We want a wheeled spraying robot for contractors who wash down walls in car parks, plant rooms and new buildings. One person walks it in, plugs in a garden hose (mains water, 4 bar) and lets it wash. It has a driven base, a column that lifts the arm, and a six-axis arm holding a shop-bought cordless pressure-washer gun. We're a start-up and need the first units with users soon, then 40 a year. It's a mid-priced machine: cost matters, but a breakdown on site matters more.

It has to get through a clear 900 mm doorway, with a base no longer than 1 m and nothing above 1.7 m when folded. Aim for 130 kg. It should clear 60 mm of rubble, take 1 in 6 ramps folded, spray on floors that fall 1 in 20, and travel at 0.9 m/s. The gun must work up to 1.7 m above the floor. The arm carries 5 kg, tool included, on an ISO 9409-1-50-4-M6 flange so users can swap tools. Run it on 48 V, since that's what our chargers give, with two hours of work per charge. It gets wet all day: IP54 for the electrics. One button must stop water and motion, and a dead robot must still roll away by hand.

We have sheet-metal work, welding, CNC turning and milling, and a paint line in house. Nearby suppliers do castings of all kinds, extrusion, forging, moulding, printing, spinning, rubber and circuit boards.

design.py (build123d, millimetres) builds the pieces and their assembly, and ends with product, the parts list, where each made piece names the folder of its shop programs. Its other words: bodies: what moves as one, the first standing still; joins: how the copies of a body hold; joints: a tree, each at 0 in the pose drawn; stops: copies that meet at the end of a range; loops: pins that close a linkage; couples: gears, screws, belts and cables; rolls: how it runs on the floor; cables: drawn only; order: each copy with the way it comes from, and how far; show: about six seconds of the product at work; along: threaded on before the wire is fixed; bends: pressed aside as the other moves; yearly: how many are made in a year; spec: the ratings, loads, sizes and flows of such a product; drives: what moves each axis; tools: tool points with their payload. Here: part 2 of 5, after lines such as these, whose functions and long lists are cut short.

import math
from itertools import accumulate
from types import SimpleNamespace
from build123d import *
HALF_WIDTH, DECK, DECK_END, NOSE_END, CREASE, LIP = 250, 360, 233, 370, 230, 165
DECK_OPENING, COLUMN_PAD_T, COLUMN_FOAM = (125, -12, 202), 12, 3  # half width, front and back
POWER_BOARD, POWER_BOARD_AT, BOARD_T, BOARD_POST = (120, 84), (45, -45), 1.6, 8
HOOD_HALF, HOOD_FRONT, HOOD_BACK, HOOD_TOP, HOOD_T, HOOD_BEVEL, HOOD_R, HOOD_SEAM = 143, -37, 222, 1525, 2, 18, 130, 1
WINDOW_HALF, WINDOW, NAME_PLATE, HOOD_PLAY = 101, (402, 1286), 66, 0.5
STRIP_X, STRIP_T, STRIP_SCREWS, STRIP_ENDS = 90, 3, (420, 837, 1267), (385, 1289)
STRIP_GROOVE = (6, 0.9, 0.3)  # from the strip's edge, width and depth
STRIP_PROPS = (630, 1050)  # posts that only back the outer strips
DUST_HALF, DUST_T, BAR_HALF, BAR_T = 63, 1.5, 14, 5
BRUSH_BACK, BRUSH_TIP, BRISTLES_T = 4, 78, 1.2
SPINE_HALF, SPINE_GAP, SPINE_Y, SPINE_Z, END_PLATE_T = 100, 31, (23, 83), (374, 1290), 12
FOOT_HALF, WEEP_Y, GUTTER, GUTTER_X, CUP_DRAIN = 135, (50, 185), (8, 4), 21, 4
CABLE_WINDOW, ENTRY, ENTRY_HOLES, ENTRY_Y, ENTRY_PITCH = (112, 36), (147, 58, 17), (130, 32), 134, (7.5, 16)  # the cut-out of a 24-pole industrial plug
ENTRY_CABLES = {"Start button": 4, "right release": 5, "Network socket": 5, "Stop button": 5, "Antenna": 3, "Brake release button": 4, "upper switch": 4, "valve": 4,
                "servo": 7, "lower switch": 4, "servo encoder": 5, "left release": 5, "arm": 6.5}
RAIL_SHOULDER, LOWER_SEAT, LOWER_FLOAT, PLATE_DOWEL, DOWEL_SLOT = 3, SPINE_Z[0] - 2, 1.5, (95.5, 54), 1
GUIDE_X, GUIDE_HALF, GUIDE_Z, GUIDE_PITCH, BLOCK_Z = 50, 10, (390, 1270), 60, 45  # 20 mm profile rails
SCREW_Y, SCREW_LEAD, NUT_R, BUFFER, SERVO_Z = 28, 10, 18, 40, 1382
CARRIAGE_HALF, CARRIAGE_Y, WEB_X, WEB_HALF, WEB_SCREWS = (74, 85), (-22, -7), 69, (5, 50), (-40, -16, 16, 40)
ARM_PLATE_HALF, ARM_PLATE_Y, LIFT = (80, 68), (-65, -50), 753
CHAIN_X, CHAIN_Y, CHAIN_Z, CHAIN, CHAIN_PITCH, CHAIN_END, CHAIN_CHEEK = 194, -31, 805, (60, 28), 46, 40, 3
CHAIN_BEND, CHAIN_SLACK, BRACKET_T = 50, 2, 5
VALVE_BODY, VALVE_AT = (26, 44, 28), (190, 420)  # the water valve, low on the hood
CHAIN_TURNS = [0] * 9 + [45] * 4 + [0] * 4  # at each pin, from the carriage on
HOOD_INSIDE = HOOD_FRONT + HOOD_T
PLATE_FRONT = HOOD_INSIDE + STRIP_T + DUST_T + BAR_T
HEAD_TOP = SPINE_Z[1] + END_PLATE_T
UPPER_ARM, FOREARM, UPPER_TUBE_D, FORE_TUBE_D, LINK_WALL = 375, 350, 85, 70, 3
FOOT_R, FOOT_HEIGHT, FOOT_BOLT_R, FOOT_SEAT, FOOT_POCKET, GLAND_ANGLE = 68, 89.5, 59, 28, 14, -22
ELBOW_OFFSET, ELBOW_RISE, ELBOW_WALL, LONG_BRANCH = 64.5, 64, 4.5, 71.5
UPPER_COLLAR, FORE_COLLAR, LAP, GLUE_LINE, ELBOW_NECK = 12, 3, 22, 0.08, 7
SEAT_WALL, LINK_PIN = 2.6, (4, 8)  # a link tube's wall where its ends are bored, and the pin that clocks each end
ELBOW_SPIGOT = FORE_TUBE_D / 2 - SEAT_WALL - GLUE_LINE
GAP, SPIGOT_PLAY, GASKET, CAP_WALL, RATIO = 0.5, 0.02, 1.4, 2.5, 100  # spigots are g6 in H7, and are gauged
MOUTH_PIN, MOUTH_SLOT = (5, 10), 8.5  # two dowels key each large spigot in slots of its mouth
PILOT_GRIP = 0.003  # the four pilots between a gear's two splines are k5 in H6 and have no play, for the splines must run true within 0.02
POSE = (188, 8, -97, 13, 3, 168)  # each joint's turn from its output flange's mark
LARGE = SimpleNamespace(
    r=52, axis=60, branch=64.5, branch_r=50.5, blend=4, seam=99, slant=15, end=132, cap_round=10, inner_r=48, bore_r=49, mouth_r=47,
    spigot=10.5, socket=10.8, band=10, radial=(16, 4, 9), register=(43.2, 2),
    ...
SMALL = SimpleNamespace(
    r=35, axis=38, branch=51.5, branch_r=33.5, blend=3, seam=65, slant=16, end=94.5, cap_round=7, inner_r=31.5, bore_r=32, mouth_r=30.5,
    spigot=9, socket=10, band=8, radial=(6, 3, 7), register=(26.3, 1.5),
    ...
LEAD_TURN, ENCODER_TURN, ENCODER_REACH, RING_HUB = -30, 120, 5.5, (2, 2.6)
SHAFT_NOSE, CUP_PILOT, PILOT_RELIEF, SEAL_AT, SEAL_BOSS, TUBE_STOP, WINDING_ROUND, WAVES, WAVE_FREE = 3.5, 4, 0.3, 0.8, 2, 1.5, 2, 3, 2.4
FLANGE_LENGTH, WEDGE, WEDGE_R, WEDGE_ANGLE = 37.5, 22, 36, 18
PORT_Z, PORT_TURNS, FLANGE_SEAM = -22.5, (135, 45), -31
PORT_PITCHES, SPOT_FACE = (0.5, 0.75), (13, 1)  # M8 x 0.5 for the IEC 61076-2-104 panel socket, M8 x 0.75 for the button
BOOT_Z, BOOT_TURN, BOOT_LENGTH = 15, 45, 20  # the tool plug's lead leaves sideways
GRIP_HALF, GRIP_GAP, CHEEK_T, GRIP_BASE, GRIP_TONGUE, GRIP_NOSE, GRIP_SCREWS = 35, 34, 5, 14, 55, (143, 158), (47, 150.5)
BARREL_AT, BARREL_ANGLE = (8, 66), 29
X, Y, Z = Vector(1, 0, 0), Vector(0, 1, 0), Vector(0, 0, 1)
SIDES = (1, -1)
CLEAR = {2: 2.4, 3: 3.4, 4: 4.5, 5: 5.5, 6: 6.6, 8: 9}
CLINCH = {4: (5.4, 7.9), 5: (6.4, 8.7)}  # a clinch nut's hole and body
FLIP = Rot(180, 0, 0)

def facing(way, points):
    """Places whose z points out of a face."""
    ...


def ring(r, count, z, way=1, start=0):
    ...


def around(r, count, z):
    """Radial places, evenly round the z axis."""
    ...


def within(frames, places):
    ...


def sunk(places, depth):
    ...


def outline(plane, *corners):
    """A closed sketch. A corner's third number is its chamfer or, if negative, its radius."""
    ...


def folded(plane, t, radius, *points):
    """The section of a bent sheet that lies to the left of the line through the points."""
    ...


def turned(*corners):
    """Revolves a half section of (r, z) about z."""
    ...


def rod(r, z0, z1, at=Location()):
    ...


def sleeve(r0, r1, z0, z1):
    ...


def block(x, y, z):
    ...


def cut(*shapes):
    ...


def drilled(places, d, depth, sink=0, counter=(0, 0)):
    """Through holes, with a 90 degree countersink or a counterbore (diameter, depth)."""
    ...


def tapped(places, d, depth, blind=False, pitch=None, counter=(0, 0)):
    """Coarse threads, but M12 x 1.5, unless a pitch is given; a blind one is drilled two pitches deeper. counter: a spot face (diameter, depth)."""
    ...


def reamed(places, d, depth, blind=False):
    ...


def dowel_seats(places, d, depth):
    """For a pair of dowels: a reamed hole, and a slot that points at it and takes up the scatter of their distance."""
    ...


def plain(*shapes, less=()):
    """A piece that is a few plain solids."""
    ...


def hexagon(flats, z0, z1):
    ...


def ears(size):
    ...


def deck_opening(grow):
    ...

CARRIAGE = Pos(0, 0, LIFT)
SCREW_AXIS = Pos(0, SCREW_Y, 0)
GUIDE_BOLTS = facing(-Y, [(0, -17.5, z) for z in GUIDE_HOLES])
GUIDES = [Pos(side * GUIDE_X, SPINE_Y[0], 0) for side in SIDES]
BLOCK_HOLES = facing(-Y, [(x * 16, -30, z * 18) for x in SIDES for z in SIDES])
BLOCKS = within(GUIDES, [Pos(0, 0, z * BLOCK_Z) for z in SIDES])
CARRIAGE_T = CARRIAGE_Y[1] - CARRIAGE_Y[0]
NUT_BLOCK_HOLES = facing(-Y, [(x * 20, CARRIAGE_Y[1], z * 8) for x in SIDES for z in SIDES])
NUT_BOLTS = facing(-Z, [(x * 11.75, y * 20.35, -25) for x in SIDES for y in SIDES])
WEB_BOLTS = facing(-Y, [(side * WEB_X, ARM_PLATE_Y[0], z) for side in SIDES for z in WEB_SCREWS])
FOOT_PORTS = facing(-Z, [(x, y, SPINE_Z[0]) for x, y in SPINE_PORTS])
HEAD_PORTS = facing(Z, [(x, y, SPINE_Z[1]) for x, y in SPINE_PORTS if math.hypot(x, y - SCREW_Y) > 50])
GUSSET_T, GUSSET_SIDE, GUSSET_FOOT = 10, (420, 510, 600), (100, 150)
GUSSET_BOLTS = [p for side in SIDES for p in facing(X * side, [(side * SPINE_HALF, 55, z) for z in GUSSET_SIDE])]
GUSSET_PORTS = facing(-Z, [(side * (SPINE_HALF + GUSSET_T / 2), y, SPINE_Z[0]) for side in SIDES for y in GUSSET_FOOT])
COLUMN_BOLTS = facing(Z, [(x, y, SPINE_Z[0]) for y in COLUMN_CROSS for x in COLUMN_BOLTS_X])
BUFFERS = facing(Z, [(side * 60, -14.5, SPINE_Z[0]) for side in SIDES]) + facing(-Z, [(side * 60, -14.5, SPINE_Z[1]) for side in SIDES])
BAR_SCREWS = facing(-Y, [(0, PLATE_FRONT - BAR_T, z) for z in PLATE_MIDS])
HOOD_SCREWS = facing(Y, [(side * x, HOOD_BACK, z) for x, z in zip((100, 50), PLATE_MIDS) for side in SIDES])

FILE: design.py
FOOT_PINS, HEAD_PINS = (facing(Z * way, [(side * PLATE_DOWEL[0], PLATE_DOWEL[1], z) for side in SIDES]) for way, z in zip((-1, 1), SPINE_Z))  # out of the spine's ends
CLEAT, CLEAT_T = 25, 12
CLEAT_X = HOOD_HALF - HOOD_T - CLEAT / 2
COVER_CLEATS = [place for side in SIDES for place in facing(Y, [(side * CLEAT_X, HOOD_BACK - HOOD_T, z) for z in (700, 1035, 1370)]) + facing(Z, [(side * CLEAT_X, 60, HOOD_TOP - HOOD_T)])]
FOOT_CLEATS = facing(Z, [(side * CLEAT_X, y, SPINE_Z[0] + CLEAT_T) for side in SIDES for y in (20, 150)])
BACK_SCREWS = HOOD_SCREWS + sunk(COVER_CLEATS, -HOOD_T)
# On the hood's back, at hand height
CONTROLS = {name: Pos(x, HOOD_BACK, z) * Rot(-90, 0, 0) for name, x, z in (("Stop button", 0, 1150), ("Start button", -60, 1080), ("Brake release button", 60, 1080),
                                                                           ("Network socket", -40, 1010), ("Antenna", 20, 1230), ("Wheel release handle", 90, 960))}
CABLE_ENTRY = Pos(0, ENTRY_Y, SPINE_Z[0])
ENTRY_SCREWS = facing(Z, [(x * ENTRY_HOLES[0] / 2, y * ENTRY_HOLES[1] / 2, ENTRY[2]) for x in SIDES for y in SIDES])
ENTRY_SPOTS = {name: (ENTRY_PITCH[0] * (k - len(ENTRY_CABLES) // 2), ENTRY_PITCH[1] * (k % 2 - 0.5)) for k, name in enumerate(ENTRY_CABLES)}
GUTTER_ENDS = [Vector(0, SCREW_Y, SPINE_Z[0]), Vector(GUTTER_X, PLATE_FRONT - 3, SPINE_Z[0])]
STRIP_HOLES = facing(-Y, [(0, HOOD_INSIDE, z) for z in STRIP_SCREWS])
STRIPS = [Pos(side * STRIP_X, 0, 0) for side in SIDES]
STRIP_POST = SPINE_Y[0] - HOOD_INSIDE - STRIP_T
STRIP_POSTS = sunk(within(STRIPS, STRIP_HOLES + facing(-Y, [(0, HOOD_INSIDE, z) for z in STRIP_PROPS])), STRIP_T + STRIP_POST)
LIMIT_SWITCH, SWITCH_GAP, OVERRUN = (10, 24, 42), 1.5, 5  # each sees the carriage's edge this long before its buffer does
LIMIT_SWITCHES = [Pos(CARRIAGE_HALF[0] + SWITCH_GAP + LIMIT_SWITCH[0] / 2, SPINE_Y[0], z + side * (BUFFER + OVERRUN)) * Rot(90, 0, 0) for z, side in zip(SPINE_Z, SIDES)]
LOWER_BEARING, FIXED_BEARINGS, LOWER_PILOT, UPPER_PILOT = LOWER_SEAT + LOWER_FLOAT, HEAD_TOP + 4, 29, 20
LOWER_BOLTS = ring(23, 4, LOWER_SEAT + 16, start=45)
SERVO_BOLTS = ring(35, 4, SERVO_Z + 8, start=45)  # 60 flange: 70 bolt circle, 50 pilot
STAND_Z = FIXED_BEARINGS + 21
FOOT = Plane((0, ARM_PLATE_Y[0], 0), x_dir=X, z_dir=-Y).location
FOOT_BOLTS, FOOT_DOWELS = ring(FOOT_BOLT_R, 4, FOOT_SEAT), ring(FOOT_BOLT_R, 2, 0, start=45)
FOOT_TERMINAL, TERMINAL_AT = (18, 24, 20), Rot(0, 0, GLAND_ANGLE)
CHAIN_BRACKET_SCREWS = facing(-Y, [(x, ARM_PLATE_Y[0] - BRACKET_T, 58) for x in (53, 72)])
CHAIN_PINS = list(accumulate(CHAIN_TURNS[1:], lambda pin, turn: pin * Pos(0, 0, CHAIN_PITCH) * Rot(-turn, 0, 0), initial=Pos(CHAIN_X, CHAIN_Y, CHAIN_Z)))
CHAIN_BACKS = [pin.position.Y + CHAIN[1] / 2 for pin in (CHAIN_PINS[0], CHAIN_PINS[-1])]
CHAIN_TAPS = [facing(Y * end, [(side * 15, end * CHAIN[1] / 2, -end * 28) for side in SIDES]) for end in SIDES]  # in the moving and the fixed end piece
CHAIN_SCREWS = sunk(within(CHAIN_PINS[:1], CHAIN_TAPS[0]), -BRACKET_T) + sunk(within(CHAIN_PINS[-1:], CHAIN_TAPS[1]), -3)
ANCHOR_SCREWS = facing(X, [(HOOD_HALF + 3, 115, z) for z in (945, 1010)])
GROMMET, VALVE_GROMMET = (Pos(HOOD_HALF, y, z) * Rot(0, 90, 0) for y, z in ((CHAIN_PINS[-1].position.Y, 890), (140, 470)))
WATER_VALVE = Pos(HOOD_HALF + VALVE_BODY[0] / 2, *VALVE_AT)
VALVE_SCREWS = facing(X, [(3 - VALVE_BODY[0] / 2, 8, side * (VALVE_BODY[2] / 2 + 8)) for side in SIDES])
VALVE_PORTS = [Pos(0, VALVE_BODY[1] / 2, 0) * Rot(-90, 0, 0), Pos(0, -12, VALVE_BODY[2] / 2 + 14)]  # in and out
HOSE_INLET = WATER_VALVE * VALVE_PORTS[0]


# ---------------------------------------------------------------- column: pieces
def spine_section():
    """The extrusion: two chambers with screw ports, and a channel for the ball screw between them.
    Each rail is pushed against a shoulder; both shoulders and seats are milled in one set-up with the two ends, on which the screw's bearing plates sit."""
    (front, back), inner, outer, rail = SPINE_Y, SPINE_GAP, SPINE_HALF, GUIDE_X - GUIDE_HALF
    skin = [(outer, back), (outer, front), (rail, front), (rail, front - RAIL_SHOULDER), (inner, front - RAIL_SHOULDER), (inner, back - 5)]
    room = [(45, front + 8), (71, front + 8), (76, front + 15), (outer - 9, front + 17), (outer - 9, back - 14), (outer - 15, back - 12), (outer - 17, back - 5),
            (inner + 17, back - 5), (inner + 14, back - 13), (inner + 5, back - 16), (inner + 5, front + 17), (inner + 12, front + 15)]
    return skin + [(-x, y) for x, y in skin[::-1]], [[(side * x, y) for x, y in room] for side in SIDES]


def make_spine():
    skin, rooms = spine_section()
    foot, length = Plane.XY.offset(SPINE_Z[0]), SPINE_Z[1] - SPINE_Z[0]
    with BuildPart() as spine:
        extrude(outline(foot, *skin), length, dir=Z)
        for room in rooms:
            extrude(outline(foot, *room), length, dir=Z, mode=Mode.SUBTRACT)
        tapped(sunk(within(GUIDES, GUIDE_BOLTS), 17.5), 5, 8)
        tapped(STRIP_POSTS + sunk(within(LIMIT_SWITCHES, ears(LIMIT_SWITCH)), 2), 4, 9.5, blind=True)
        tapped(GUSSET_BOLTS, 6, 9)
        tapped(FOOT_PORTS + HEAD_PORTS, 6, 15, blind=True)
        reamed(FOOT_PINS + HEAD_PINS, 4, 9, blind=True)
    return spine.part


def foot_outline(z):
    back = HOOD_BACK - HOOD_T
    return outline(Plane.XY.offset(z), (-FOOT_HALF, PLATE_FRONT, 12), (FOOT_HALF, PLATE_FRONT, 12), (FOOT_HALF, back, -4), (-FOOT_HALF, back, -4))


def make_column_gasket():
    """Closed-cell sponge round the deck's opening, squeezed by a third."""
    with BuildPart() as gasket:
        extrude(foot_outline(DECK) - deck_opening(1), COLUMN_FOAM, dir=Z)
    return gasket.part


def make_cable_entry():
    """A split frame that closes round the cables, plugs and all, and grips each in a slit insert. Frame, inserts and moulded gasket are drawn as one"""
    with BuildPart() as frame:
        with BuildSketch():
            RectangleRounded(*ENTRY[:2], 6)
        extrude(amount=ENTRY[2])
        drilled(ENTRY_SCREWS, CLEAR[5], ENTRY[2])
        for name, d in ENTRY_CABLES.items():
            drilled(facing(Z, [(*ENTRY_SPOTS[name], ENTRY[2])]), d, ENTRY[2])
    return frame.part


def make_foot_plate():
    """It roofs the deck's opening: what water passes the column's brushes runs off its edges and out over the deck. A gutter drains the lower bearing's recess to the front edge."""
    with BuildPart() as plate:
        extrude(foot_outline(SPINE_Z[0]), END_PLATE_T, dir=-Z)
        with BuildSketch(Plane(CABLE_ENTRY)) as window:
            RectangleRounded(*CABLE_WINDOW, 4)
        extrude(window.sketch, -END_PLATE_T, mode=Mode.SUBTRACT)
        with BuildSketch(Plane(sum(GUTTER_ENDS, Vector()) / 2, x_dir=GUTTER_ENDS[1] - GUTTER_ENDS[0], z_dir=Z)) as gutter:
            SlotCenterToCenter((GUTTER_ENDS[1] - GUTTER_ENDS[0]).length, GUTTER[0])
        extrude(gutter.sketch, -GUTTER[1], mode=Mode.SUBTRACT)
        cut(rod(LOWER_PILOT, LOWER_SEAT, SPINE_Z[0], SCREW_AXIS))
        dowel_seats(within(FOOT_PINS, [FLIP]), 4, 8)
        drilled(COLUMN_BOLTS, CLEAR[8], END_PLATE_T)
        drilled(sunk(FOOT_PORTS + GUSSET_PORTS, -END_PLATE_T), CLEAR[6], END_PLATE_T)
        tapped(BUFFERS[:2], 6, END_PLATE_T)
        tapped(sunk(within([SCREW_AXIS], LOWER_BOLTS), 16), 4, LOWER_SEAT - SPINE_Z[0] + END_PLATE_T)
        tapped(sunk(BAR_SCREWS[:1], BAR_T), 4, 9, blind=True)
        tapped(sunk(HOOD_SCREWS[:2], HOOD_T), 4, 10, blind=True)
        tapped(sunk(FOOT_CLEATS, CLEAT_T) + sunk(within([CABLE_ENTRY], ENTRY_SCREWS), ENTRY[2]), 5, END_PLATE_T)
    return plate.part


def make_head_plate():
    back = HOOD_BACK - HOOD_T
    with BuildPart() as plate:
        top = Plane.XY.offset(HEAD_TOP)
        half = [(SPINE_HALF + 3, PLATE_FRONT, -4), (SPINE_HALF + 3, 90, -10), (62, back, -4)]
        extrude(outline(top, *half, *[(-x, y, r) for x, y, r in half[::-1]]), END_PLATE_T, dir=-Z)
        extrude(outline(top, (-76, 98, -12), (76, 98, -12), (46, 198, -12), (-46, 198, -12)), END_PLATE_T, dir=-Z, mode=Mode.SUBTRACT)
        reamed(facing(-Z, [(0, SCREW_Y, SPINE_Z[1])]), 2 * UPPER_PILOT, END_PLATE_T)
        dowel_seats(within(HEAD_PINS, [FLIP]), 4, 8)
        drilled(sunk(HEAD_PORTS, -END_PLATE_T), CLEAR[6], END_PLATE_T)
        tapped(BUFFERS[2:], 6, END_PLATE_T)
        tapped(sunk(within([SCREW_AXIS], SERVO_BOLTS), SERVO_Z + 8 - HEAD_TOP), 5, END_PLATE_T)
        tapped(sunk(BAR_SCREWS[1:], BAR_T), 4, 9, blind=True)
        tapped(sunk(HOOD_SCREWS[2:], HOOD_T), 4, 10, blind=True)
    return plate.part


def make_gusset():
    foot = SPINE_Z[0]
    with BuildPart() as gusset:
        extrude(outline(Plane.YZ, (35, foot), (165, foot), (165, foot + 30), (76, foot + 250), (35, foot + 250)), GUSSET_T / 2, both=True)
        drilled(facing(X, [(GUSSET_T / 2, 55, z) for z in GUSSET_SIDE]), CLEAR[6], GUSSET_T)
        tapped(facing(-Z, [(0, y, foot) for y in GUSSET_FOOT]), 6, 15, blind=True)
    return gusset.part


def guide_section(play):
    side = GUIDE_HALF + play
    half = [(side, 0), (side, -8), (side - 2, -10), (side - 2, -12), (side, -14), (side, -17.5 - play)]
    return half + [(-x, y) for x, y in half[::-1]]


def make_guide_rail():
    with BuildPart() as rail:
        extrude(outline(Plane.XY.offset(GUIDE_Z[0]), *guide_section(0)), GUIDE_Z[1] - GUIDE_Z[0], dir=Z)
        drilled(GUIDE_BOLTS, 6, 17.5, counter=(9.5, 8.5))
    return rail.part


def make_guide_block():
    with BuildPart() as runner:
        add([block((-22, 22), (-30, -4.6), (-26, 26)), block((-21, 21), (-29, -4.6), (-38.5, 38.5))])
        extrude(outline(Plane.XY, *guide_section(0.05)), 40, both=True, mode=Mode.SUBTRACT)
        tapped(BLOCK_HOLES, 5, 8.5)
    return runner.part


def make_ball_screw():
    low, top = LOWER_BEARING + 9, FIXED_BEARINGS
    with BuildPart() as screw:
        turned((0, low - 9), (7.5, low - 9, 1), (7.5, low), (10, low), (10, top), (7.5, top), (7.5, top + 28), (6, top + 28), (6, top + 44, 0.5), (0, top + 44))
    return screw.part


def make_ball_nut():
    with BuildPart() as nut:
        add([rod(NUT_R - 0.02, -15, 25), rod(29, -25, -15) & block((-22, 22), (-30, 30), (-25, -15))])
        cut(rod(10.05, -25, 25))
        drilled(NUT_BOLTS, CLEAR[6], 10)
    return nut.part


def make_nut_block():
    """Its bolts are tightened last, with the carriage run up to the fixed bearings: so it takes its place from the screw."""
    with BuildPart() as holder:
        add(block((-26, 26), (CARRIAGE_Y[1], SCREW_Y + 28), (-15, 15)))
        cut(rod(NUT_R, -15, 15, SCREW_AXIS))
        tapped(sunk(within([SCREW_AXIS], NUT_BOLTS), 10), 6, 13, blind=True)
        tapped(NUT_BLOCK_HOLES, 5, 12, blind=True)
    return holder.part


def make_lower_bearing_housing():
    """The bearing floats each way between its lip and the foot plate. Two cross holes drain the cup over it."""
    foot, pilot, lip = LOWER_SEAT, LOWER_PILOT - 0.02, LOWER_BEARING + SCREW_BALL[2] + LOWER_FLOAT
    with BuildPart() as housing:
        turned((16, foot, 0.5), (pilot, foot, 0.5), (pilot, foot + 16, 0.5), (13, foot + 16, 0.5), (13, lip), (16, lip))
        drilled(LOWER_BOLTS, CLEAR[4], 16)
        drilled(around(pilot, 2, LOWER_BEARING + 8.5 + CUP_DRAIN / 2), CUP_DRAIN, pilot - 12)
    return housing.part


def make_upper_bearing_housing():
    with BuildPart() as housing:
        turned((13.5, HEAD_TOP - 3), (UPPER_PILOT - 0.02, HEAD_TOP - 3, 0.5), (UPPER_PILOT - 0.02, HEAD_TOP), (41, HEAD_TOP, 0.5), (41, STAND_Z, 0.5), (16, STAND_Z, 0.5), (16, FIXED_BEARINGS), (13.5, FIXED_BEARINGS))
        drilled(sunk(SERVO_BOLTS, SERVO_Z + 8 - STAND_Z), CLEAR[5], STAND_Z - HEAD_TOP)
    return housing.part


def make_motor_stand():
    """Its spigot is faced to suit, to nip the fixed bearings by 0.02; a key reaches the coupling through the side holes."""
    with BuildPart() as stand:
        turned((13.5, STAND_Z - 3), (15.97, STAND_Z - 3, 0.3), (15.97, STAND_Z), (41, STAND_Z, 0.5), (41, SERVO_Z, 0.5), (25, SERVO_Z, 0.5), (25, STAND_Z + 6), (13.5, STAND_Z + 6))
        drilled(sunk(SERVO_BOLTS, 8), CLEAR[5], SERVO_Z - STAND_Z)
        drilled(facing(Y, [(0, 41, z) for z in (STAND_Z + 16, STAND_Z + 37)]), 14, 18)
    return stand.part


def make_locknut():
    return plain(hexagon(21, 0, 8), less=[rod(7.5, 0, 8)])


def make_coupling():
    return plain(rod(16, 0, 34), less=[rod(6, 0, 17), rod(7, 17, 34), sleeve(12, 17, 12, 13), sleeve(12, 17, 21, 22)])


def make_servo():
    with BuildPart() as servo:
        add([block((-30, 30), (-30, 30), (SERVO_Z, SERVO_Z + 8)), rod(24.98, SERVO_Z - 3, SERVO_Z), rod(26, SERVO_Z + 100, SERVO_Z + 135)])
        extrude(outline(Plane.XY.offset(SERVO_Z), *[(x * 30, y * 30, 18) for x, y in ((1, 1), (-1, 1), (-1, -1), (1, -1))]), 112, dir=Z)
        cut(rod(7.1, SERVO_Z - 3, SERVO_Z + 60))
        drilled(SERVO_BOLTS, CLEAR[5], 8)
    return servo.part


def make_servo_shaft():
    return plain(rod(7, SERVO_Z - 29, SERVO_Z + 59))


def make_buffer():
    return plain(rod(10, 0, BUFFER), rod(3, -10, 0))


def make_carriage_plate():
    with BuildPart() as plate:
        add(block((-CARRIAGE_HALF[0], CARRIAGE_HALF[0]), CARRIAGE_Y, (-CARRIAGE_HALF[1], CARRIAGE_HALF[1])))
        drilled(sunk(within(BLOCKS, BLOCK_HOLES) + NUT_BLOCK_HOLES, -CARRIAGE_T), CLEAR[5], CARRIAGE_T, counter=(9.5, 5.5))
        tapped(sunk(WEB_BOLTS, CARRIAGE_Y[0] - ARM_PLATE_Y[0]), 5, CARRIAGE_T)
    return plate.part


def make_carriage_web():
    with BuildPart() as web:
        add(block((-WEB_HALF[0], WEB_HALF[0]), (ARM_PLATE_Y[1], CARRIAGE_Y[0]), (-WEB_HALF[1], WEB_HALF[1])))
        drilled(facing(-Y, [(0, ARM_PLATE_Y[1], z) for z in WEB_SCREWS]), CLEAR[5], CARRIAGE_Y[0] - ARM_PLATE_Y[1])
    return web.part


def make_arm_plate():
    (w, h), t = ARM_PLATE_HALF, ARM_PLATE_Y[1] - ARM_PLATE_Y[0]
    with BuildPart() as plate:
        extrude(outline(Plane(FOOT), (w, h, -3), (-w, h, 18), (-w, -h, 18), (w, -h, 18)), t, dir=Y)
        drilled(WEB_BOLTS, CLEAR[5], t, counter=(9.5, 5.5))
        tapped(sunk(within([FOOT], FOOT_BOLTS), FOOT_SEAT), 8, t)
        tapped(sunk(CHAIN_BRACKET_SCREWS, BRACKET_T), 5, t)
        tapped(sunk(within([FOOT * TERMINAL_AT], ears(FOOT_TERMINAL)), 2), 4, t)
        reamed(within([FOOT], FOOT_DOWELS), 6, t)
    return plate.part


def strip(x, y, t, ends=STRIP_ENDS):
    add(block(x, (y, y + t), ends))
    return sunk(STRIP_HOLES, y - HOOD_INSIDE)


def bright_strip(half):
    edge, width, depth = STRIP_GROOVE
    drilled(strip((-half, half), HOOD_INSIDE, STRIP_T), CLEAR[4], STRIP_T, sink=9)
    cut(block((half - edge - width, half - edge), (HOOD_INSIDE, HOOD_INSIDE + depth), STRIP_ENDS))


def make_outer_strip():
    with BuildPart() as bar:
        bright_strip(15)
    return bar.part


def make_middle_strip():
    with BuildPart() as bar:
        bright_strip(BAR_HALF)
    return bar.part


def make_dust_strip():
    with BuildPart() as sheet:
        drilled(strip((-DUST_HALF, DUST_HALF), HOOD_INSIDE + STRIP_T, DUST_T), CLEAR[4], DUST_T)
    return sheet.part


def make_strip_bar():
    with BuildPart() as bar:
        tapped(strip((-BAR_HALF, BAR_HALF), PLATE_FRONT - BAR_T, BAR_T, (SPINE_Z[0] - END_PLATE_T, HEAD_TOP + 3)), 4, BAR_T)
        drilled(BAR_SCREWS, CLEAR[4], BAR_T)
    return bar.part


def make_slot_brush():
    """Bonded to the strip bar's edge, its long bristles close a slot from behind, and part round the carriage's web. They are drawn as a sheet"""
    (low, high), root, web, half = STRIP_ENDS, BAR_HALF + BRUSH_BACK, WEB_X - WEB_HALF[0], WEB_HALF[1]
    parting = [(BRUSH_TIP, LIFT - half - 3), (web, LIFT - half), (web, LIFT + half), (BRUSH_TIP, LIFT + half + 3)]
    with BuildPart() as brush:
        add(block((BAR_HALF, root), (-BRUSH_BACK / 2, BRUSH_BACK / 2), STRIP_ENDS))
        extrude(outline(Plane.XZ, (root, low), (BRUSH_TIP, low), *parting, (BRUSH_TIP, high), (root, high)), BRISTLES_T / 2, both=True)
    return brush.part


def make_hood_front():
    half = [(HOOD_HALF - HOOD_BEVEL, HOOD_FRONT), (HOOD_HALF, HOOD_FRONT + HOOD_BEVEL), (HOOD_HALF, HOOD_SEAM)]
    with BuildPart() as front:
        extrude(folded(Plane.XY.offset(DECK), HOOD_T, HOOD_T, *[(-x, y) for x, y in half[::-1]], *half), HOOD_TOP - DECK, dir=Z)
        cut(block((-WINDOW_HALF, WINDOW_HALF), (HOOD_FRONT, HOOD_INSIDE), WINDOW))
    return front.part


def hood_side(x):
    extrude(outline(Plane.YZ.offset(x), (HOOD_SEAM, DECK), (HOOD_BACK, DECK), (HOOD_BACK, HOOD_TOP, -HOOD_R), (HOOD_SEAM, HOOD_TOP)), HOOD_T, dir=X)


def make_hood_side():
    with BuildPart() as side:
        hood_side(-HOOD_HALF)
    return side.part


def make_hood_cable_side():
    with BuildPart() as side:
        hood_side(HOOD_HALF - HOOD_T)
        drilled(sunk(ANCHOR_SCREWS, 3), CLINCH[5][0], HOOD_T)
        drilled(sunk(within([WATER_VALVE], VALVE_SCREWS), 3), CLINCH[5][0], HOOD_T)
        drilled([GROMMET, VALVE_GROMMET], 16, HOOD_T)
        cut(*[block((0, HOOD_HALF), (y - 12, y + 12), (DECK, DECK + 4)) for y in WEEP_Y])
    return side.part


def make_hood_back():
    """Back and top come off as one, and lay open the servo, its coupling and the cables."""
    half, front, bevel = HOOD_HALF - HOOD_T - HOOD_PLAY, HOOD_INSIDE + HOOD_PLAY, HOOD_BEVEL - 0.7
    with BuildPart() as back:
        extrude(folded(Plane.YZ, HOOD_T, HOOD_R - HOOD_T, (HOOD_BACK, DECK + HOOD_PLAY), (HOOD_BACK, HOOD_TOP), (front, HOOD_TOP)), half, both=True)
        for side in SIDES:
            corner = outline(Plane.XY.offset(HOOD_TOP), (side * half, front), (side * half, front + bevel), (side * (half - bevel), front))
            extrude(corner, HOOD_T, dir=-Z, mode=Mode.SUBTRACT)
        drilled(BACK_SCREWS, 5, HOOD_T)
        drilled(list(CONTROLS.values()), 22.5, HOOD_T)
        cut(block((-40, 40), (HOOD_BACK - HOOD_T, HOOD_BACK), (DECK, DECK + 4)))  # weep slot
    return back.part


def cleat():
    add(block((-CLEAT / 2, CLEAT / 2), (-CLEAT / 2, CLEAT / 2), (-CLEAT_T, 0)))
    return [Location()]


def make_cover_cleat():
    with BuildPart() as lug:
        tapped(cleat(), 4, CLEAT_T)
    return lug.part


def make_foot_cleat():
    with BuildPart() as lug:
        drilled(cleat(), CLEAR[6], CLEAT_T)
    return lug.part


def make_name_plate():
    half = HOOD_HALF - HOOD_BEVEL - 2
    return plain(block((-half, half), (HOOD_FRONT - HOOD_T, HOOD_FRONT), (HOOD_TOP - NAME_PLATE, HOOD_TOP)))


def make_chain_bracket():
    t, face, turn, edge = BRACKET_T, ARM_PLATE_Y[0] - BRACKET_T, HOOD_HALF + 9, CHAIN_X + CHAIN[0] / 2
    with BuildPart() as bracket:
        extrude(folded(Plane.XY.offset(-8), t, 1.5 * t, (43, face), (turn, face), (turn, CHAIN_BACKS[0]), (edge, CHAIN_BACKS[0])), 50, dir=Z)
        extrude(outline(Plane(FOOT), (43, 40), (112, 40), (112, 42), (84, 67, -10), (43, 67)), t, dir=-Y)
        cut(rod(FOOT_R + 2, 0, t, FOOT), block((43, 92), (face, face + t), (-8, 10)))
        drilled(CHAIN_BRACKET_SCREWS + within([CARRIAGE.inverse()], CHAIN_SCREWS[:2]), CLEAR[5], t)
    return bracket.part


def make_chain_anchor():
    with BuildPart() as anchor:
        extrude(folded(Plane.XY.offset(930), 3, 3, (HOOD_HALF, 130), (HOOD_HALF, CHAIN_BACKS[1]), (CHAIN_X + CHAIN[0] / 2, CHAIN_BACKS[1])), 92, dir=Z)
        drilled(ANCHOR_SCREWS + CHAIN_SCREWS[2:], CLEAR[5], 3)
    return anchor.part

def chain_piece(body, pin=None, eye=None):
    """Two side bars along z: inner cheeks with pins at one end, outer cheeks with eyes at the other."""
    half, r = CHAIN[0] / 2, CHAIN[1] / 2
    mid = half - CHAIN_CHEEK
    for side in SIDES:
        span = lambda a, b: sorted((side * a, side * b))
        disc = lambda radius, a, b, z: rod(radius, *span(a, b), Pos(0, 0, z) * Rot(0, 90, 0))
        add(block(span(mid - CHAIN_CHEEK, half), (-r, r), body))
        if pin is not None:
            add([block(span(mid - CHAIN_CHEEK, mid - 0.1), (-r, r), (pin, body[0])), disc(r, mid - CHAIN_CHEEK, mid - 0.1, pin), disc(4.9, mid - 1, half - 0.5, pin)])
        if eye is not None:
            add([block(span(mid + 0.1, half), (-r, r), (body[1], eye)), disc(r, mid + 0.1, half, eye)])
            cut(disc(5, mid, half, eye))


CHAIN_NECK = CHAIN[1] / 2 + 0.3


def make_chain_link():
    (w, h), body = CHAIN, (CHAIN_NECK, CHAIN_PITCH - CHAIN_NECK)
    with BuildPart() as link:
        chain_piece(body, 0, CHAIN_PITCH)
        add([block((-w / 2, w / 2), y, body) for y in ((-h / 2, 3 - h / 2), (h / 2 - 3, h / 2))])
    return link.part


def make_chain_moving_end():
    (w, h), body = CHAIN, (-CHAIN_END, -CHAIN_NECK)
    with BuildPart() as end:
        chain_piece(body, eye=0)
        add(block((-w / 2, w / 2), (h / 2 - 6, h / 2), body))
        tapped(CHAIN_TAPS[0], 5, 6)
    return end.part


def make_chain_fixed_end():
    (w, h), body = CHAIN, (CHAIN_NECK, CHAIN_END)
    with BuildPart() as end:
        chain_piece(body, pin=0)
        add(block((-w / 2, w / 2), (-h / 2, 6 - h / 2), body))
        tapped(CHAIN_TAPS[1], 5, 6)
    return end.part


def make_grommet(cable_d):
    return plain(rod(8, -HOOD_T, 0), rod(9, 0, 2), rod(9, -HOOD_T - 2, -HOOD_T), less=[rod(cable_d / 2, -HOOD_T - 2, 2)])


def make_water_valve():
    """Body, two ears, coil and a push-in outlet. It is shut without current; its passage is drawn open"""
    (w, l, h), (inlet, outlet) = VALVE_BODY, VALVE_PORTS
    with BuildPart() as valve:
        add([block((-w / 2, w / 2), (-l / 2, l / 2), (-h / 2, h / 2)), block((-w / 2, 3 - w / 2), (-2, 18), (-h / 2 - 16, h / 2 + 16)), rod(13, w / 2, w / 2 + 28, Rot(0, 90, 0)), rod(7, -14, 0, outlet)])
        cut(rod(6, -11, 0, inlet), rod(3.5, outlet.position.Y - l / 2 - 5, 0, inlet), rod(3, -outlet.position.Z, 0, outlet))
        drilled(VALVE_SCREWS, CLEAR[5], 3)
    return valve.part


def make_hose_inlet():
    """A garden-hose nipple with an M12 x 1 thread; it points to the tail, 100 mm inboard of the tyre."""
    return plain(hexagon(17, 0, 6), rod(6, -9, 0), rod(7.9, 6, 30), less=[rod(3, -9, 30), sleeve(6.4, 8, 12, 16)])


# ---------------------------------------------------------------- arm: places
def mouth(j, branch=None):
    """The end of a housing's branch, z pointing out of it."""
    return Plane((branch or j.branch, 0, j.axis), x_dir=Z, z_dir=X).location


def seam(j):
    return Pos(0, 0, j.seam) * Rot(0, -j.slant, 0)


def mouth_screws(j):
    return around(j.branch_r, j.radial[0], -j.spigot / 2)


def mouth_heads(j):
    _, d, sink = j.radial
    return sunk(mouth_screws(j), sink / 2 - 1.12 * d)


def mouth_pins(z):
    """Their outer ends lie just under the band."""
    return around(LARGE.branch_r - 0.3 - MOUTH_PIN[1], 2, z - LARGE.spigot / 2)


def module_screws(j):
    return ring(j.module[0], j.module[1], j.bearing[0], -1, 180 / j.module[1])


def gear_screws(j):
    return ring(j.gear_bolts[0], j.gear_bolts[1], j.bearing[1] + j.gear_bolts[2] + 0.3, -1)


def output_screws(j):
    return ring(j.hub[0], j.hub[1], j.pocket[1], -1)


def posts(j, z):
    return ring(j.post_r, 3, z, start=60)


def lead_notch(j, z0, z1):
    """It is open to the rim, so the motor's lead is laid in with its plug on, and lies within the cartridge's outline."""
    root, width = j.notch
    with BuildSketch(Plane.XY.offset(z0)) as slot:
        with Locations(Rot(0, 0, LEAD_TURN) * Pos(root + 10, 0)):
            SlotCenterToCenter(20, width)
    return Solid.extrude(slot.sketch.face(), Z * (z1 - z0))


def ring_screw(j):
    return Pos(0, 0, j.rings[2] + 1.1) * Rot(-90, 0, 0) * Pos(0, 0, j.tube[0] / 2 + RING_HUB[0])


def link_pin(tube_d, z, turn=0):
    return Rot(0, 0, turn) * Pos(tube_d / 2, 0, z) * Rot(0, 90, 0)


def head_screws(j):
    return facing(Z, [(side * 8, j.ring_r + 4, j.brake[2] + 1.5) for side in SIDES])


def encoder_bend(j):
    """Where the head's lead rises past the board's rim, to turn in to its socket on top."""
    x = (j.ring_r + 7) * math.cos(math.radians(ENCODER_TURN))
    return x, math.sqrt((j.lead_r + 0.5) ** 2 - x ** 2)


def moved(places, z):
    """The same holes, in a face at height z."""
    return [Pos(0, 0, z - place.position.Z) * place for place in places]


def shaft_ends(j):
    return j.gear[0] + 0.5 - SHAFT_NOSE, j.rings[1] - 0.3


STEP, HEAD_TURN = Pos(0, 0, GAP), [Rot(0, 0, ENCODER_TURN - 90)]
UPPER_SPAN, FORE_SPAN = UPPER_ARM - 2 * LARGE.branch, FOREARM - SMALL.branch - ELBOW_RISE
ELBOW_TOP = Plane((ELBOW_RISE, 0, -ELBOW_OFFSET), x_dir=-Z, z_dir=X).location
# The chain of frames: OUT is a joint's output flange, J its housing.
OUT1 = CARRIAGE * FOOT * Pos(0, 0, FOOT_HEIGHT) * STEP
J1 = OUT1 * Rot(0, 0, POSE[0])
OUT2 = J1 * mouth(LARGE) * STEP
J2 = OUT2 * Rot(0, 0, POSE[1])
UPPER_ENDS = [J2 * mouth(LARGE), J2 * mouth(LARGE) * Pos(0, 0, UPPER_SPAN) * FLIP]
J3 = UPPER_ENDS[1] * mouth(LARGE).inverse()
OUT3 = J3 * Rot(0, 0, POSE[2])
ELBOW = OUT3 * STEP.inverse()
FORE_END = ELBOW * ELBOW_TOP * Pos(0, 0, FORE_SPAN) * FLIP
J4 = FORE_END * mouth(SMALL).inverse()
OUT4 = J4 * Rot(0, 0, POSE[3])
J5 = OUT4 * STEP.inverse() * mouth(SMALL, LONG_BRANCH).inverse()
OUT5 = J5 * Rot(0, 0, POSE[4])
J6 = OUT5 * STEP.inverse() * mouth(SMALL).inverse()
OUT6 = J6 * Rot(0, 0, POSE[5])
FLANGE = OUT6 * STEP.inverse()
TOOL = FLANGE * Pos(0, 0, -FLANGE_LENGTH) * FLIP  # the flange's face, z pointing out and x up
WEDGE_FACE = Pos(0, 0, WEDGE) * Rot(0, -WEDGE_ANGLE, 0)
GRIP = TOOL * WEDGE_FACE * Plane((0, 0, 0), x_dir=Z, z_dir=Y).location  # x along the bracket, y up
BARREL = Pos(*BARREL_AT) * Rot(0, 0, BARREL_ANGLE)
TOOL_BOLTS, TOOL_DOWEL = ring(25, 4, 0, start=45), ring(25, 1, 0)  # ISO 9409-1-50-4-M6
GRIP_BOLTS = facing(X, [(GRIP_BASE, y * 9, z * 28) for y in SIDES for z in SIDES])
CHEEK_SCREWS = facing(Z, [(x, y * 26, CHEEK_T) for x in GRIP_SCREWS for y in SIDES])
RELAY_T = 14
RELAY_SCREWS = facing(-Y, [(21, -GRIP_HALF - RELAY_T, side * 7) for side in SIDES])
CHEEKS = [Pos(0, 0, GRIP_GAP / 2), FLIP * Pos(0, 0, GRIP_GAP / 2)]
FLANGE_PORTS = [Rot(0, 0, turn) * Pos(SMALL.r - SPOT_FACE[1], 0, PORT_Z) * Rot(0, 90, 0) for turn in PORT_TURNS]  # the spot faces of tool socket and free-drive button
PLUG_BOOT = Pos(0, 0, BOOT_Z) * Rot(0, 0, BOOT_TURN) * Rot(0, 90, 0)
FOOT_GLAND = Rot(0, 0, GLAND_ANGLE) * Pos(FOOT_R, 0, 13) * Rot(0, 90, 0)
UPPER_PINS = [link_pin(UPPER_TUBE_D, z, 180) for z in (UPPER_COLLAR + LAP / 2, UPPER_SPAN - UPPER_COLLAR - LAP / 2)]
FORE_PINS = [link_pin(FORE_TUBE_D, z) for z in (LAP / 2, FORE_SPAN - FORE_COLLAR - LAP / 2)]


# ---------------------------------------------------------------- arm: pieces
def mouth_holes(j, frame=Location()):
    _, d, sink = j.radial
    drilled(within([frame], mouth_screws(j)), CLEAR[d], j.branch_r - j.mouth_r + 0.6, sink=sink)
    if j is LARGE:
        half = MOUTH_PIN[0] / 2 + SPIGOT_PLAY
        cut(frame * block((-half, half), (-j.r, j.r), (-MOUTH_SLOT, 0)))


def spigot_holes(j, z, wall):
    count, d, _ = j.radial
    tapped(around(j.mouth_r, count, z - j.spigot / 2), d, wall + 0.1)
    if j is LARGE:
        reamed(around(j.mouth_r, 2, z - j.spigot / 2), MOUTH_PIN[0], wall + 0.3)


def housing_skin(j, branch, stock=0):
    """The barrel and its branch, blended, with the slanting face for the cap."""
    with BuildPart() as skin:
        add([rod(j.r, -stock, j.end, Rot(0, 0, 180)), rod(j.branch_r, -branch, stock, mouth(j, branch))])
        fillet([e for e in skin.edges() if e.geom_type not in (GeomType.LINE, GeomType.CIRCLE)], j.blend)
        split(bisect_by=Plane(seam(j)).offset(stock), keep=Keep.BOTTOM)
    return skin.part


def housing_core(j, branch, prints=0):
    """The room as cast: bores have 2 mm of stock, and a ledge carries the cartridge."""
    (front, back), branch_room = j.ledge, rod(j.mouth_r - 2, -branch, 3 + prints, mouth(j, branch))
    passage = (branch_room - rod(j.r + 1.5, 0, 200)).solids().sort_by(Axis.X)[-1]
    passage = passage.fillet(2, [e for e in passage.edges() if e.geom_type not in (GeomType.LINE, GeomType.CIRCLE)])
    with BuildPart() as core:
        revolve(outline(Plane.XZ, (0, -3 - prints), (j.bore_r - 2, -3 - prints), (j.bore_r - 2, front - 2, -2), (j.gear_r - 1.5, front - 2, -2), (j.gear_r - 1.5, back, -2),
                        (j.inner_r, back, -2), (j.inner_r, j.end + prints), (0, j.end + prints)), Axis.Z)
        add([passage, branch_room & block((0, 200), (-99, 99), (back + 3, 200))])
    return core.part


def mouth_bore(j, frame):
    r = j.mouth_r
    return frame * Solid.revolve(Face(Wire.make_polygon([(0, 0, 0), (r + 0.4, 0, 0), (r, 0, -0.4), (r, 0, -j.socket), (0, 0, -j.socket)])), 360, Axis.Z)


def make_housing(j, branch):
    with BuildPart() as housing:
        add(housing_skin(j, branch))
        cut(housing_core(j, branch), mouth_bore(j, mouth(j, branch)))
        bores = outline(Plane.XZ, (0, 0), (j.bore_r + 0.4, 0), (j.bore_r, 0.4), (j.bore_r, j.ledge[0]), (j.gear_r + 0.5, j.ledge[0]), (j.gear_r + 0.5, j.ledge[1] + 1), (0, j.ledge[1] + 1))
        revolve(bores, Axis.Z, mode=Mode.SUBTRACT)
        tapped(moved(module_screws(j), j.ledge[0]), 3, 10.5, blind=True)
        mouth_holes(j, mouth(j, branch))
    return housing.part


def make_large_housing():
    return make_housing(LARGE, LARGE.branch)


def make_small_housing():
    return make_housing(SMALL, SMALL.branch)


def make_long_housing():
    return make_housing(SMALL, LONG_BRANCH)


def make_cap(j):
    """A shell with a slanting rim, a skirt round the gasket, a locating lip that spares the cable way, and three screw bosses."""
    rim, seat, top = seam(j) * Pos(0, 0, GASKET), j.board_z + BOARD_T + j.cap_post, j.end - CAP_WALL
    slab = lambda z0, z1: rim * block((-80, 80), (-80, 80), (z0, z1))
    with BuildPart() as cap:
        turned((j.r - CAP_WALL, 0), (j.r, 0), (j.r, j.end, -j.cap_round), (0, j.end), (0, top), (j.r - CAP_WALL, top, CAP_WALL - j.cap_round))
        split(bisect_by=Plane(rim), keep=Keep.TOP)
        lip = (sleeve(j.inner_r - 2.4, j.r - 1, 0, top) & slab(0, 3)) + (sleeve(j.inner_r - 2.4, j.inner_r - 0.5, 0, top) & slab(-4, 1))
        add([lip - block((0.6 * j.r, j.r), (-j.r, j.r), (0, top)), sleeve(j.r - 1, j.r, 0, top) & slab(0.4 - GASKET, 1)])
        add([rod(4, 0, top + 1 - seat, place) for place in posts(j, seat)])
        drilled(posts(j, j.end), CLEAR[3], j.end - seat, sink=6.8)
    return cap.part


def make_cap_gasket(j):
    """Closed-cell sponge, squeezed 30%."""
    stretch = 1 / math.cos(math.radians(j.slant))
    with BuildPart() as gasket:
        with BuildSketch():
            Ellipse((j.r - 1.3) * stretch, j.r - 1.3)
            Ellipse(j.inner_r * stretch, j.inner_r, mode=Mode.SUBTRACT)
        extrude(amount=2)
    return gasket.part


def make_band(j):
    """It is stretched over the screw heads."""
    return plain(sleeve(j.branch_r - 0.7, j.r, -j.band, 0))


def make_output_flange(j):
    """Its fine-turned pilot passes through the roller bearing and centres the flexspline, and is the cable tube's long seat.
    The lip seal runs on its hard-anodised land, behind a collar that keeps off the jet."""
    (pocket_r, floor), face, pilot, end = j.pocket, j.bearing[0], j.bearing_r[0] + PILOT_GRIP, j.bearing[1] + CUP_PILOT
    collar, land, seat, bore = j.bore_r - 0.3, j.output_seal[0] / 2, j.tube[0] / 2 + 0.01, j.tube[1] / 2
    with BuildPart() as flange:
        turned((bore, floor, 0.5), (pocket_r, floor), (pocket_r, -GAP - j.spigot), (j.mouth_r - SPIGOT_PLAY, -GAP - j.spigot, 0.5), (j.mouth_r - SPIGOT_PLAY, -GAP), (collar, -GAP),
               (collar, GAP), (land, GAP), (land, face - 0.5, 0.4), (j.bearing_r[1] - 2, face - 0.5), (j.bearing_r[1] - 2, face), (pilot, face), (pilot, end, 0.4),
               (seat, end, 0.3), (seat, floor + TUBE_STOP), (bore, floor + TUBE_STOP))
        drilled(output_screws(j), CLEAR[j.hub[2]], face - floor)
        spigot_holes(j, -GAP, j.mouth_r - pocket_r)
    return flange.part


def make_cable_tube(j):
    """It carries the harness through the motor, and the output's turn back to its encoder. It is ground for its seat, its seal and its rear bearing."""
    outside, inside, start, end = j.tube[0] / 2, j.tube[1] / 2, j.pocket[1] + TUBE_STOP, j.rings[2] + RING_HUB[1] - 0.5
    with BuildPart() as tube:
        turned((inside, start), (outside, start), (outside, end, 0.3), (inside, end))
    return tube.part


def make_roller_outer(j):
    """Its rear recess, ground with the raceway, centres the gear case."""
    (front, back), (register, length) = j.bearing, j.register
    with BuildPart() as race:
        add(sleeve(j.bearing_r[1] + 0.1, j.bore_r - 0.01, front, back))
        cut(rod(register, back - length - PILOT_RELIEF, back))
        drilled(module_screws(j), CLEAR[3], back - front, counter=(5.8, 3.3))
    return race.part


def make_roller_inner(j):
    with BuildPart() as race:
        add(sleeve(*j.bearing_r, *j.bearing))
        drilled(moved(output_screws(j), j.bearing[0]), CLEAR[j.hub[2]], j.bearing[1] - j.bearing[0])
    return race.part


def make_gear_case(j):
    """Its spigot for the roller bearing and its bore for the circular spline are fine-turned in one chucking; its rim stays clear of the housing."""
    face, seat, recess = j.bearing[1], gear_screws(j)[0].position.Z, j.gear_bolts[0] + j.gear_bolts[2] + 0.2
    register, nose = j.register[0] + PILOT_GRIP, face - j.register[1]
    with BuildPart() as case:
        turned((recess, nose), (register, nose, 0.3), (register, face), (j.bore_r - 0.1, face, 0.3), (j.bore_r - 0.1, j.ledge[0], 0.5), (j.gear_r, j.ledge[0]), (j.gear_r, j.gear[0], 0.3),
               (j.pilot[0], j.gear[0], 0.3), (j.pilot[0], seat), (recess, seat))
        drilled(moved(module_screws(j), face), CLEAR[3], j.ledge[0] - face)
        drilled(gear_screws(j), CLEAR[j.gear_bolts[2]], j.gear[0] - seat)
    return case.part


def make_circular_spline(j):
    (front, back), (pilot, length) = j.gear, j.pilot
    with BuildPart() as spline:
        add([sleeve(j.cup_r + 0.1, j.gear_r, front, back), sleeve(j.cup_r + 0.1, pilot + PILOT_GRIP, front - length, back + length)])
        drilled(moved(gear_screws(j), front), CLEAR[j.gear_bolts[2]], back - front)
    return spline.part


def make_flexspline(j):
    face, (boss_r, boss), r = j.bearing[1], j.boss, j.cup_r
    with BuildPart() as cup:
        turned((j.bearing_r[0], face), (boss_r, face), (boss_r, face + boss - 1), (r, face + boss - 1, -1), (r, j.gear[1]), (r - 0.6, j.gear[1]), (r - 0.6, face + boss - 0.4),
               (boss_r, face + boss - 0.4), (boss_r, face + boss), (j.bearing_r[0], face + boss))
        tapped(moved(output_screws(j), face), j.hub[2], boss)
    return cup.part


def make_wave_generator(j):
    """Its hub drives the cam through an Oldham ring, so the cam centres itself in the mesh. Hub, ring and cam are drawn as one"""
    (front, back), r, bore, nose = j.gear, j.cup_r - 0.7, j.ball[0] / 2 - 0.5, shaft_ends(j)[0] + 0.5
    with BuildPart() as cam:
        add([sleeve(bore, r, front + 0.5, back - 0.5), sleeve(bore, 0.7 * r, nose, front + 0.5)])
        cut(sleeve(0.76 * r, 0.92 * r, front, front + 1.5), sleeve(0.76 * r, 0.92 * r, back - 1.5, back))
    return cam.part


def winding_room(j):
    """The ring that the motor's end windings need, with their gap to the metal all round: its two radii, its front and its back."""
    (inner, outer, length), gap = j.winding, j.winding_gap
    return inner - gap, outer + gap, j.stator[2] - length - gap, j.stator[3] + length + gap


def make_motor_sleeve(j):
    """A boss in its face holds the rotor's lip seal. The stator's heat goes through it, the circular spline and the gear case into the housing.
    The large motor's end windings lie round the bearings, in a groove here and one in the end bell."""
    face, floor, seat, (_, stator_r, stator_z, _), seal_r = j.gear[1], j.gear[1] + j.pilot[1] + PILOT_RELIEF, j.ball[1] / 2, j.stator, j.rotor_seal[1] / 2
    room, wall = winding_room(j), j.walls[0]
    with BuildPart() as case:
        turned((seal_r, face, 0.3), (j.sleeve_r, face, 0.3), (j.sleeve_r, j.sleeve_end, 0.3), (stator_r, j.sleeve_end, 0.3), (stator_r, stator_z), (room[1], stator_z),
               (room[1], wall), (seat, wall, 0.3), (seat, j.balls_at[0]), (seal_r, j.balls_at[0]))
        cut(sleeve(seal_r + SEAL_BOSS, j.pilot[0], face, floor), sleeve(*room))
        tapped(moved(gear_screws(j), face), j.gear_bolts[2], 8.8, blind=True)
        tapped(posts(j, j.sleeve_end), 3, 7.5, blind=True)
    return case.part


def make_end_bell(j):
    """The rear bearing slides in its plain bore, which the brake's steel plate closes."""
    front, seat, pilot = j.walls[1], j.ball[1] / 2, j.stator[1] - 0.02
    with BuildPart() as bell:
        turned((seat, front, 0.3), (pilot, front, 0.3), (pilot, j.sleeve_end), (j.sleeve_r, j.sleeve_end, 0.3), (j.sleeve_r, j.brake[0], 0.3), (seat, j.brake[0], 0.3))
        drilled(posts(j, j.brake[0]), CLEAR[3], j.brake[0] - j.sleeve_end)
        cut(sleeve(*winding_room(j)), lead_notch(j, front, j.brake[0]))
    return bell.part


def make_rotor_spring(j):
    """It works 1.5 high between the rear bearing and the brake: it preloads both bearings, and holds the rotor against the wave generator's thrust when the joint brakes.
    It is drawn 0.2 into the brake."""
    (width, t), face, outer = j.wave_strip, j.balls_at[1] + j.ball[2], j.ball[1] / 2 - 0.2
    rise, turns = j.brake[0] + 0.2 - t - face, [math.radians(turn) for turn in range(0, 360, 10)]
    with BuildPart() as washer:
        with BuildLine() as rims:
            for r in (outer - width, outer):
                Spline(*[(r * math.cos(a), r * math.sin(a), face + rise * (1 - math.cos(WAVES * a)) / 2) for a in turns], periodic=True)
        add(Solid.extrude(Face.make_surface_from_curves(*rims.edges()), Z * t))
    return washer.part


def rotor_seats(j):
    """Radii of the press fits: bearings k5, and hubs, which also get retaining compound."""
    return j.ball[0] / 2 + 0.003, j.ball[0] / 2 - 0.49


def make_rotor_shaft(j):
    """Seats from the front: wave generator, seal, bearing, magnet ring, bearing, brake hub and encoder ring.
    In its bore, a lip seal in front and a bearing behind run on the cable tube."""
    (seat, hub), (front, rear), width, (start, end) = rotor_seats(j), j.balls_at, j.ball[2], shaft_ends(j)
    step, rotor, seal_r, ball_r = front + width, j.rotor_r - 0.02, j.tube_seal[1] / 2, j.tube_ball[1] / 2 - 0.005
    with BuildPart() as shaft:
        turned((seal_r, start, 0.3), (hub, start, 0.3), (hub, j.gear[1] - 0.5), (seat, j.gear[1] - 0.5), (seat, step), (rotor, step), (rotor, step + 1.5), (rotor + 1.5, step + 1.5),
               (rotor + 1.5, step + 3), (rotor, step + 3), (rotor, rear), (seat, rear), (seat, j.brake[0] + 0.5), (hub, j.brake[0] + 0.5), (hub, end, 0.3),
               (ball_r, end, 0.3), (ball_r, end - j.tube_ball[2]), (ball_r - 0.8, end - j.tube_ball[2]), (ball_r - 0.8, end - j.tube_ball[2] - 0.5), (j.shaft_bore, end - j.tube_ball[2] - 0.5),
               (j.shaft_bore, start + j.tube_seal[2]), (seal_r, start + j.tube_seal[2]))
    return shaft.part


def make_stator(j):
    """The slotted stack, and a potted end winding on each side."""
    (bore, r, front, back), (inner, outer, length) = j.stator, j.winding
    with BuildPart() as stator:
        add(sleeve(bore, r - 0.02, front, back))
        cut(*[Rot(0, 0, 30 * k) * block((bore - 1, inner + 1), (-0.6, 0.6), (front, back)) for k in range(12)])
        revolve(outline(Plane.XZ, *[(*corner, -WINDING_ROUND) for corner in ((inner, front - length), (outer, front - length), (outer, back + length), (inner, back + length))]), Axis.Z)
    return stator.part


def make_magnet_ring(j):
    front = j.balls_at[0] + j.ball[2] + 3
    return plain(sleeve(j.rotor_r, j.stator[0] - 0.4, front, sum(j.stator[2:]) - front))


def make_brake(j):
    (face, flange, top), bore = j.brake, j.ball[0] / 2 + 1.7
    with BuildPart() as brake:
        add([sleeve(bore, j.sleeve_r, face, flange), sleeve(bore, j.brake_r, face, top)])
        cut(rod(j.brake_r - 3, face + 1.3, face + 2.9), lead_notch(j, face, flange) - rod(j.brake_r + 0.1, face, flange))
        drilled(posts(j, flange), CLEAR[3], flange - face)
        tapped(moved(within(HEAD_TURN, head_screws(j)), top), 2, 4.2)
    return brake.part


def make_brake_disc(j):
    face, bore = j.brake[0], j.ball[0] / 2 - 0.5
    return plain(sleeve(bore, bore + 2, face + 0.5, j.rings[0]), sleeve(bore, j.brake_r - 3.3, face + 1.5, face + 2.7))


def make_motor_encoder_ring(j):
    return plain(sleeve(j.ball[0] / 2 - 0.46, j.ring_r, j.rings[0], j.rings[1] - 0.3))


def make_output_encoder_ring(j):
    """Its hub stops on the tube's end and gives the harness a round mouth. With its set screw slack it comes off, and the joint comes apart."""
    seat, bore, hub, (front, back) = j.tube[0] / 2 + 0.006, j.tube[1] / 2, j.tube[0] / 2 + RING_HUB[0], (j.rings[1] + 0.3, j.rings[2] + RING_HUB[1])
    with BuildPart() as ring_:
        turned((seat, front), (j.ring_r, front), (j.ring_r, j.rings[2]), (hub, j.rings[2]), (hub, back), (bore, back, -0.45), (bore, back - 0.5), (seat, back - 0.5))
        cut(rod(1, -RING_HUB[0] - 0.5, 0, ring_screw(j)))
    return ring_.part


def make_encoder_head(j):
    with BuildPart() as head:
        add([block((-10.5, 10.5), (j.ring_r + 1, j.ring_r + 7), (j.brake[2], j.brake[2] + 1.5)), block((-5, 5), (j.ring_r + 0.5, j.ring_r + 7), (j.brake[2], j.rings[2]))])
        drilled(head_screws(j), CLEAR[2], 1.5)
    return head.part


def make_joint_board(j):
    """Round, with a hole for the cable tube and a flat where the harness passes."""
    with BuildPart() as board:
        add(sleeve(j.board_hole, j.board_r, 0, BOARD_T))
        cut(block((j.board_flat, j.r), (-j.r, j.r), (0, BOARD_T)))
        drilled(posts(j, BOARD_T), 3.2, BOARD_T)
    return board.part


def make_arm_foot():
    j, top = LARGE, FOOT_HEIGHT
    with BuildPart() as foot:
        turned((45, 0, 0.5), (FOOT_R, 0, 1), (FOOT_R, 34, -45), (j.branch_r, top - 16, -12), (j.branch_r, top), (j.mouth_r, top, 0.4), (j.mouth_r, top - j.socket), (45, top - j.socket))
        with BuildSketch(Plane.XY.offset(FOOT_SEAT)) as pockets:
            with PolarLocations(FOOT_BOLT_R + 8, len(FOOT_BOLTS)):
                SlotCenterToCenter(16, FOOT_POCKET)
        extrude(pockets.sketch, top - FOOT_SEAT, mode=Mode.SUBTRACT)
        drilled(FOOT_BOLTS, CLEAR[8], FOOT_SEAT)
        dowel_seats(within(FOOT_DOWELS, [FLIP]), 6, 9)
        tapped([FOOT_GLAND], 12, FOOT_R - 44)
        mouth_holes(j, Pos(0, 0, top))
    return foot.part


def link_collar(j, length, tube_d, turn):
    """Bonded and pinned into a link tube; its spigot enters a housing's branch. Pin hole and screw holes are drilled in one jig."""
    seat, bore = tube_d / 2 - SEAT_WALL - GLUE_LINE, tube_d / 2 - LINK_WALL - 3
    neck = [(j.r, 2), (tube_d / 2, length)] if tube_d < 2 * j.r else [(j.r, length)]
    wide = [(bore, length - 4), (j.mouth_r - 6, 0), (j.mouth_r - 6, -j.spigot)] if bore < j.mouth_r - 6 else [(bore, length + 2), (j.mouth_r - 6, length - 2), (j.mouth_r - 6, -j.spigot)]
    turned((j.mouth_r - SPIGOT_PLAY, -j.spigot, 0.5), (j.mouth_r - SPIGOT_PLAY, 0), (j.r, 0), *neck, (seat, length), (seat, length + LAP, 0.8), (bore, length + LAP), *wide)
    spigot_holes(j, 0, 6)
    reamed([link_pin(2 * seat, length + LAP / 2, turn)], LINK_PIN[0], seat - bore + 0.3)


def make_upper_collar():
    with BuildPart() as collar:
        link_collar(LARGE, UPPER_COLLAR, UPPER_TUBE_D, 180)
    return collar.part


def make_forearm_collar():
    with BuildPart() as collar:
        link_collar(SMALL, FORE_COLLAR, FORE_TUBE_D, 0)
    return collar.part


def link_tube(tube_d, start, end, pins):
    """Both ends are bored to size; the two pin holes lie in one line, and keep the joints' axes parallel."""
    r, seat, bore, deep = tube_d / 2, tube_d / 2 - SEAT_WALL, tube_d / 2 - LINK_WALL, LAP + 1
    turned((seat, start, 0.5), (r, start), (r, end), (seat, end, 0.5), (seat, end - deep), (bore, end - deep), (bore, start + deep), (seat, start + deep))
    reamed(pins, LINK_PIN[0], SEAT_WALL + 0.3)


def make_upper_tube():
    with BuildPart() as tube:
        link_tube(UPPER_TUBE_D, UPPER_COLLAR, UPPER_SPAN - UPPER_COLLAR, UPPER_PINS)
    return tube.part


def make_forearm_tube():
    with BuildPart() as tube:
        link_tube(FORE_TUBE_D, 0, FORE_SPAN - FORE_COLLAR, FORE_PINS)
    return tube.part


# The elbow's round sections: (x, depth) of the inner and of the outer side of the bend
ELBOW_ROWS = [((LARGE.branch_r, 10), (-LARGE.branch_r, 10)), ((50.7, 15.5), (-45, 35)), ((52, 21), (-30, 61)), ((55, 26), (-3, 85)), ((59.5, 28.7), (31, 97)),
              ((ELBOW_RISE, ELBOW_OFFSET - FORE_TUBE_D / 2), (ELBOW_RISE, ELBOW_OFFSET + FORE_TUBE_D / 2))]


def elbow_bend(walls):
    """The bend, lofted through circles; walls: how far inside the skin each of them lies."""
    circles = []
    for (inner, outer), wall in zip(ELBOW_ROWS, walls):
        a, b = Vector(inner[0], 0, -inner[1]), Vector(outer[0], 0, -outer[1])
        circles.append(Wire.make_circle((a - b).length / 2 - wall, Plane((a + b) / 2, x_dir=a - b, z_dir=Y.cross(a - b))))
    return Solid.make_loft(circles)


def elbow_skin(stock=0):
    return plain(elbow_bend([0] * 6), rod(LARGE.branch_r, -10, stock), rod(FORE_TUBE_D / 2 if stock else ELBOW_SPIGOT, 0, LAP + stock, ELBOW_TOP))


def elbow_core(prints=0):
    walls = [LARGE.branch_r - LARGE.mouth_r + 2, 5, ELBOW_WALL, ELBOW_WALL, 5.5, ELBOW_NECK]
    return plain(elbow_bend(walls), rod(LARGE.mouth_r - 2, -10, 3 + prints), rod(FORE_TUBE_D / 2 - walls[-1], 0, LAP + 3 + prints, ELBOW_TOP))


def make_elbow():
    with BuildPart() as elbow:
        add(elbow_skin())
        cut(elbow_core(), mouth_bore(LARGE, Pos(0, 0, 0)))
        mouth_holes(LARGE)
        reamed([ELBOW_TOP * link_pin(2 * ELBOW_SPIGOT, LAP / 2)], LINK_PIN[0], ELBOW_NECK - SEAT_WALL + 0.5)
    return elbow.part


def make_cable_tie():
    """Round the forearm tube and the hose, with its lock."""
    r = FORE_TUBE_D / 2
    with BuildPart() as tie:
        for grow, mode in ((1.2, Mode.ADD), (0, Mode.SUBTRACT)):
            with BuildSketch() as loop:
                a, b = math.acos((r - 4.5) / (r + 4.5)), r + 4.5
                Circle(r + grow)
                with Locations((b, 0)):
                    Circle(4.5 + grow)
                Polygon(*[(x + (s + grow) * math.cos(a), side * (s + grow) * math.sin(a)) for x, s, side in ((0, r, -1), (b, 4.5, -1), (b, 4.5, 1), (0, r, 1))], align=None)
            extrude(loop.sketch, 4.5, mode=mode)
        add(Rot(0, 0, 105) * block((r + 0.5, r + 8), (-2.5, 2.5), (0, 4.5)))
    return tie.part
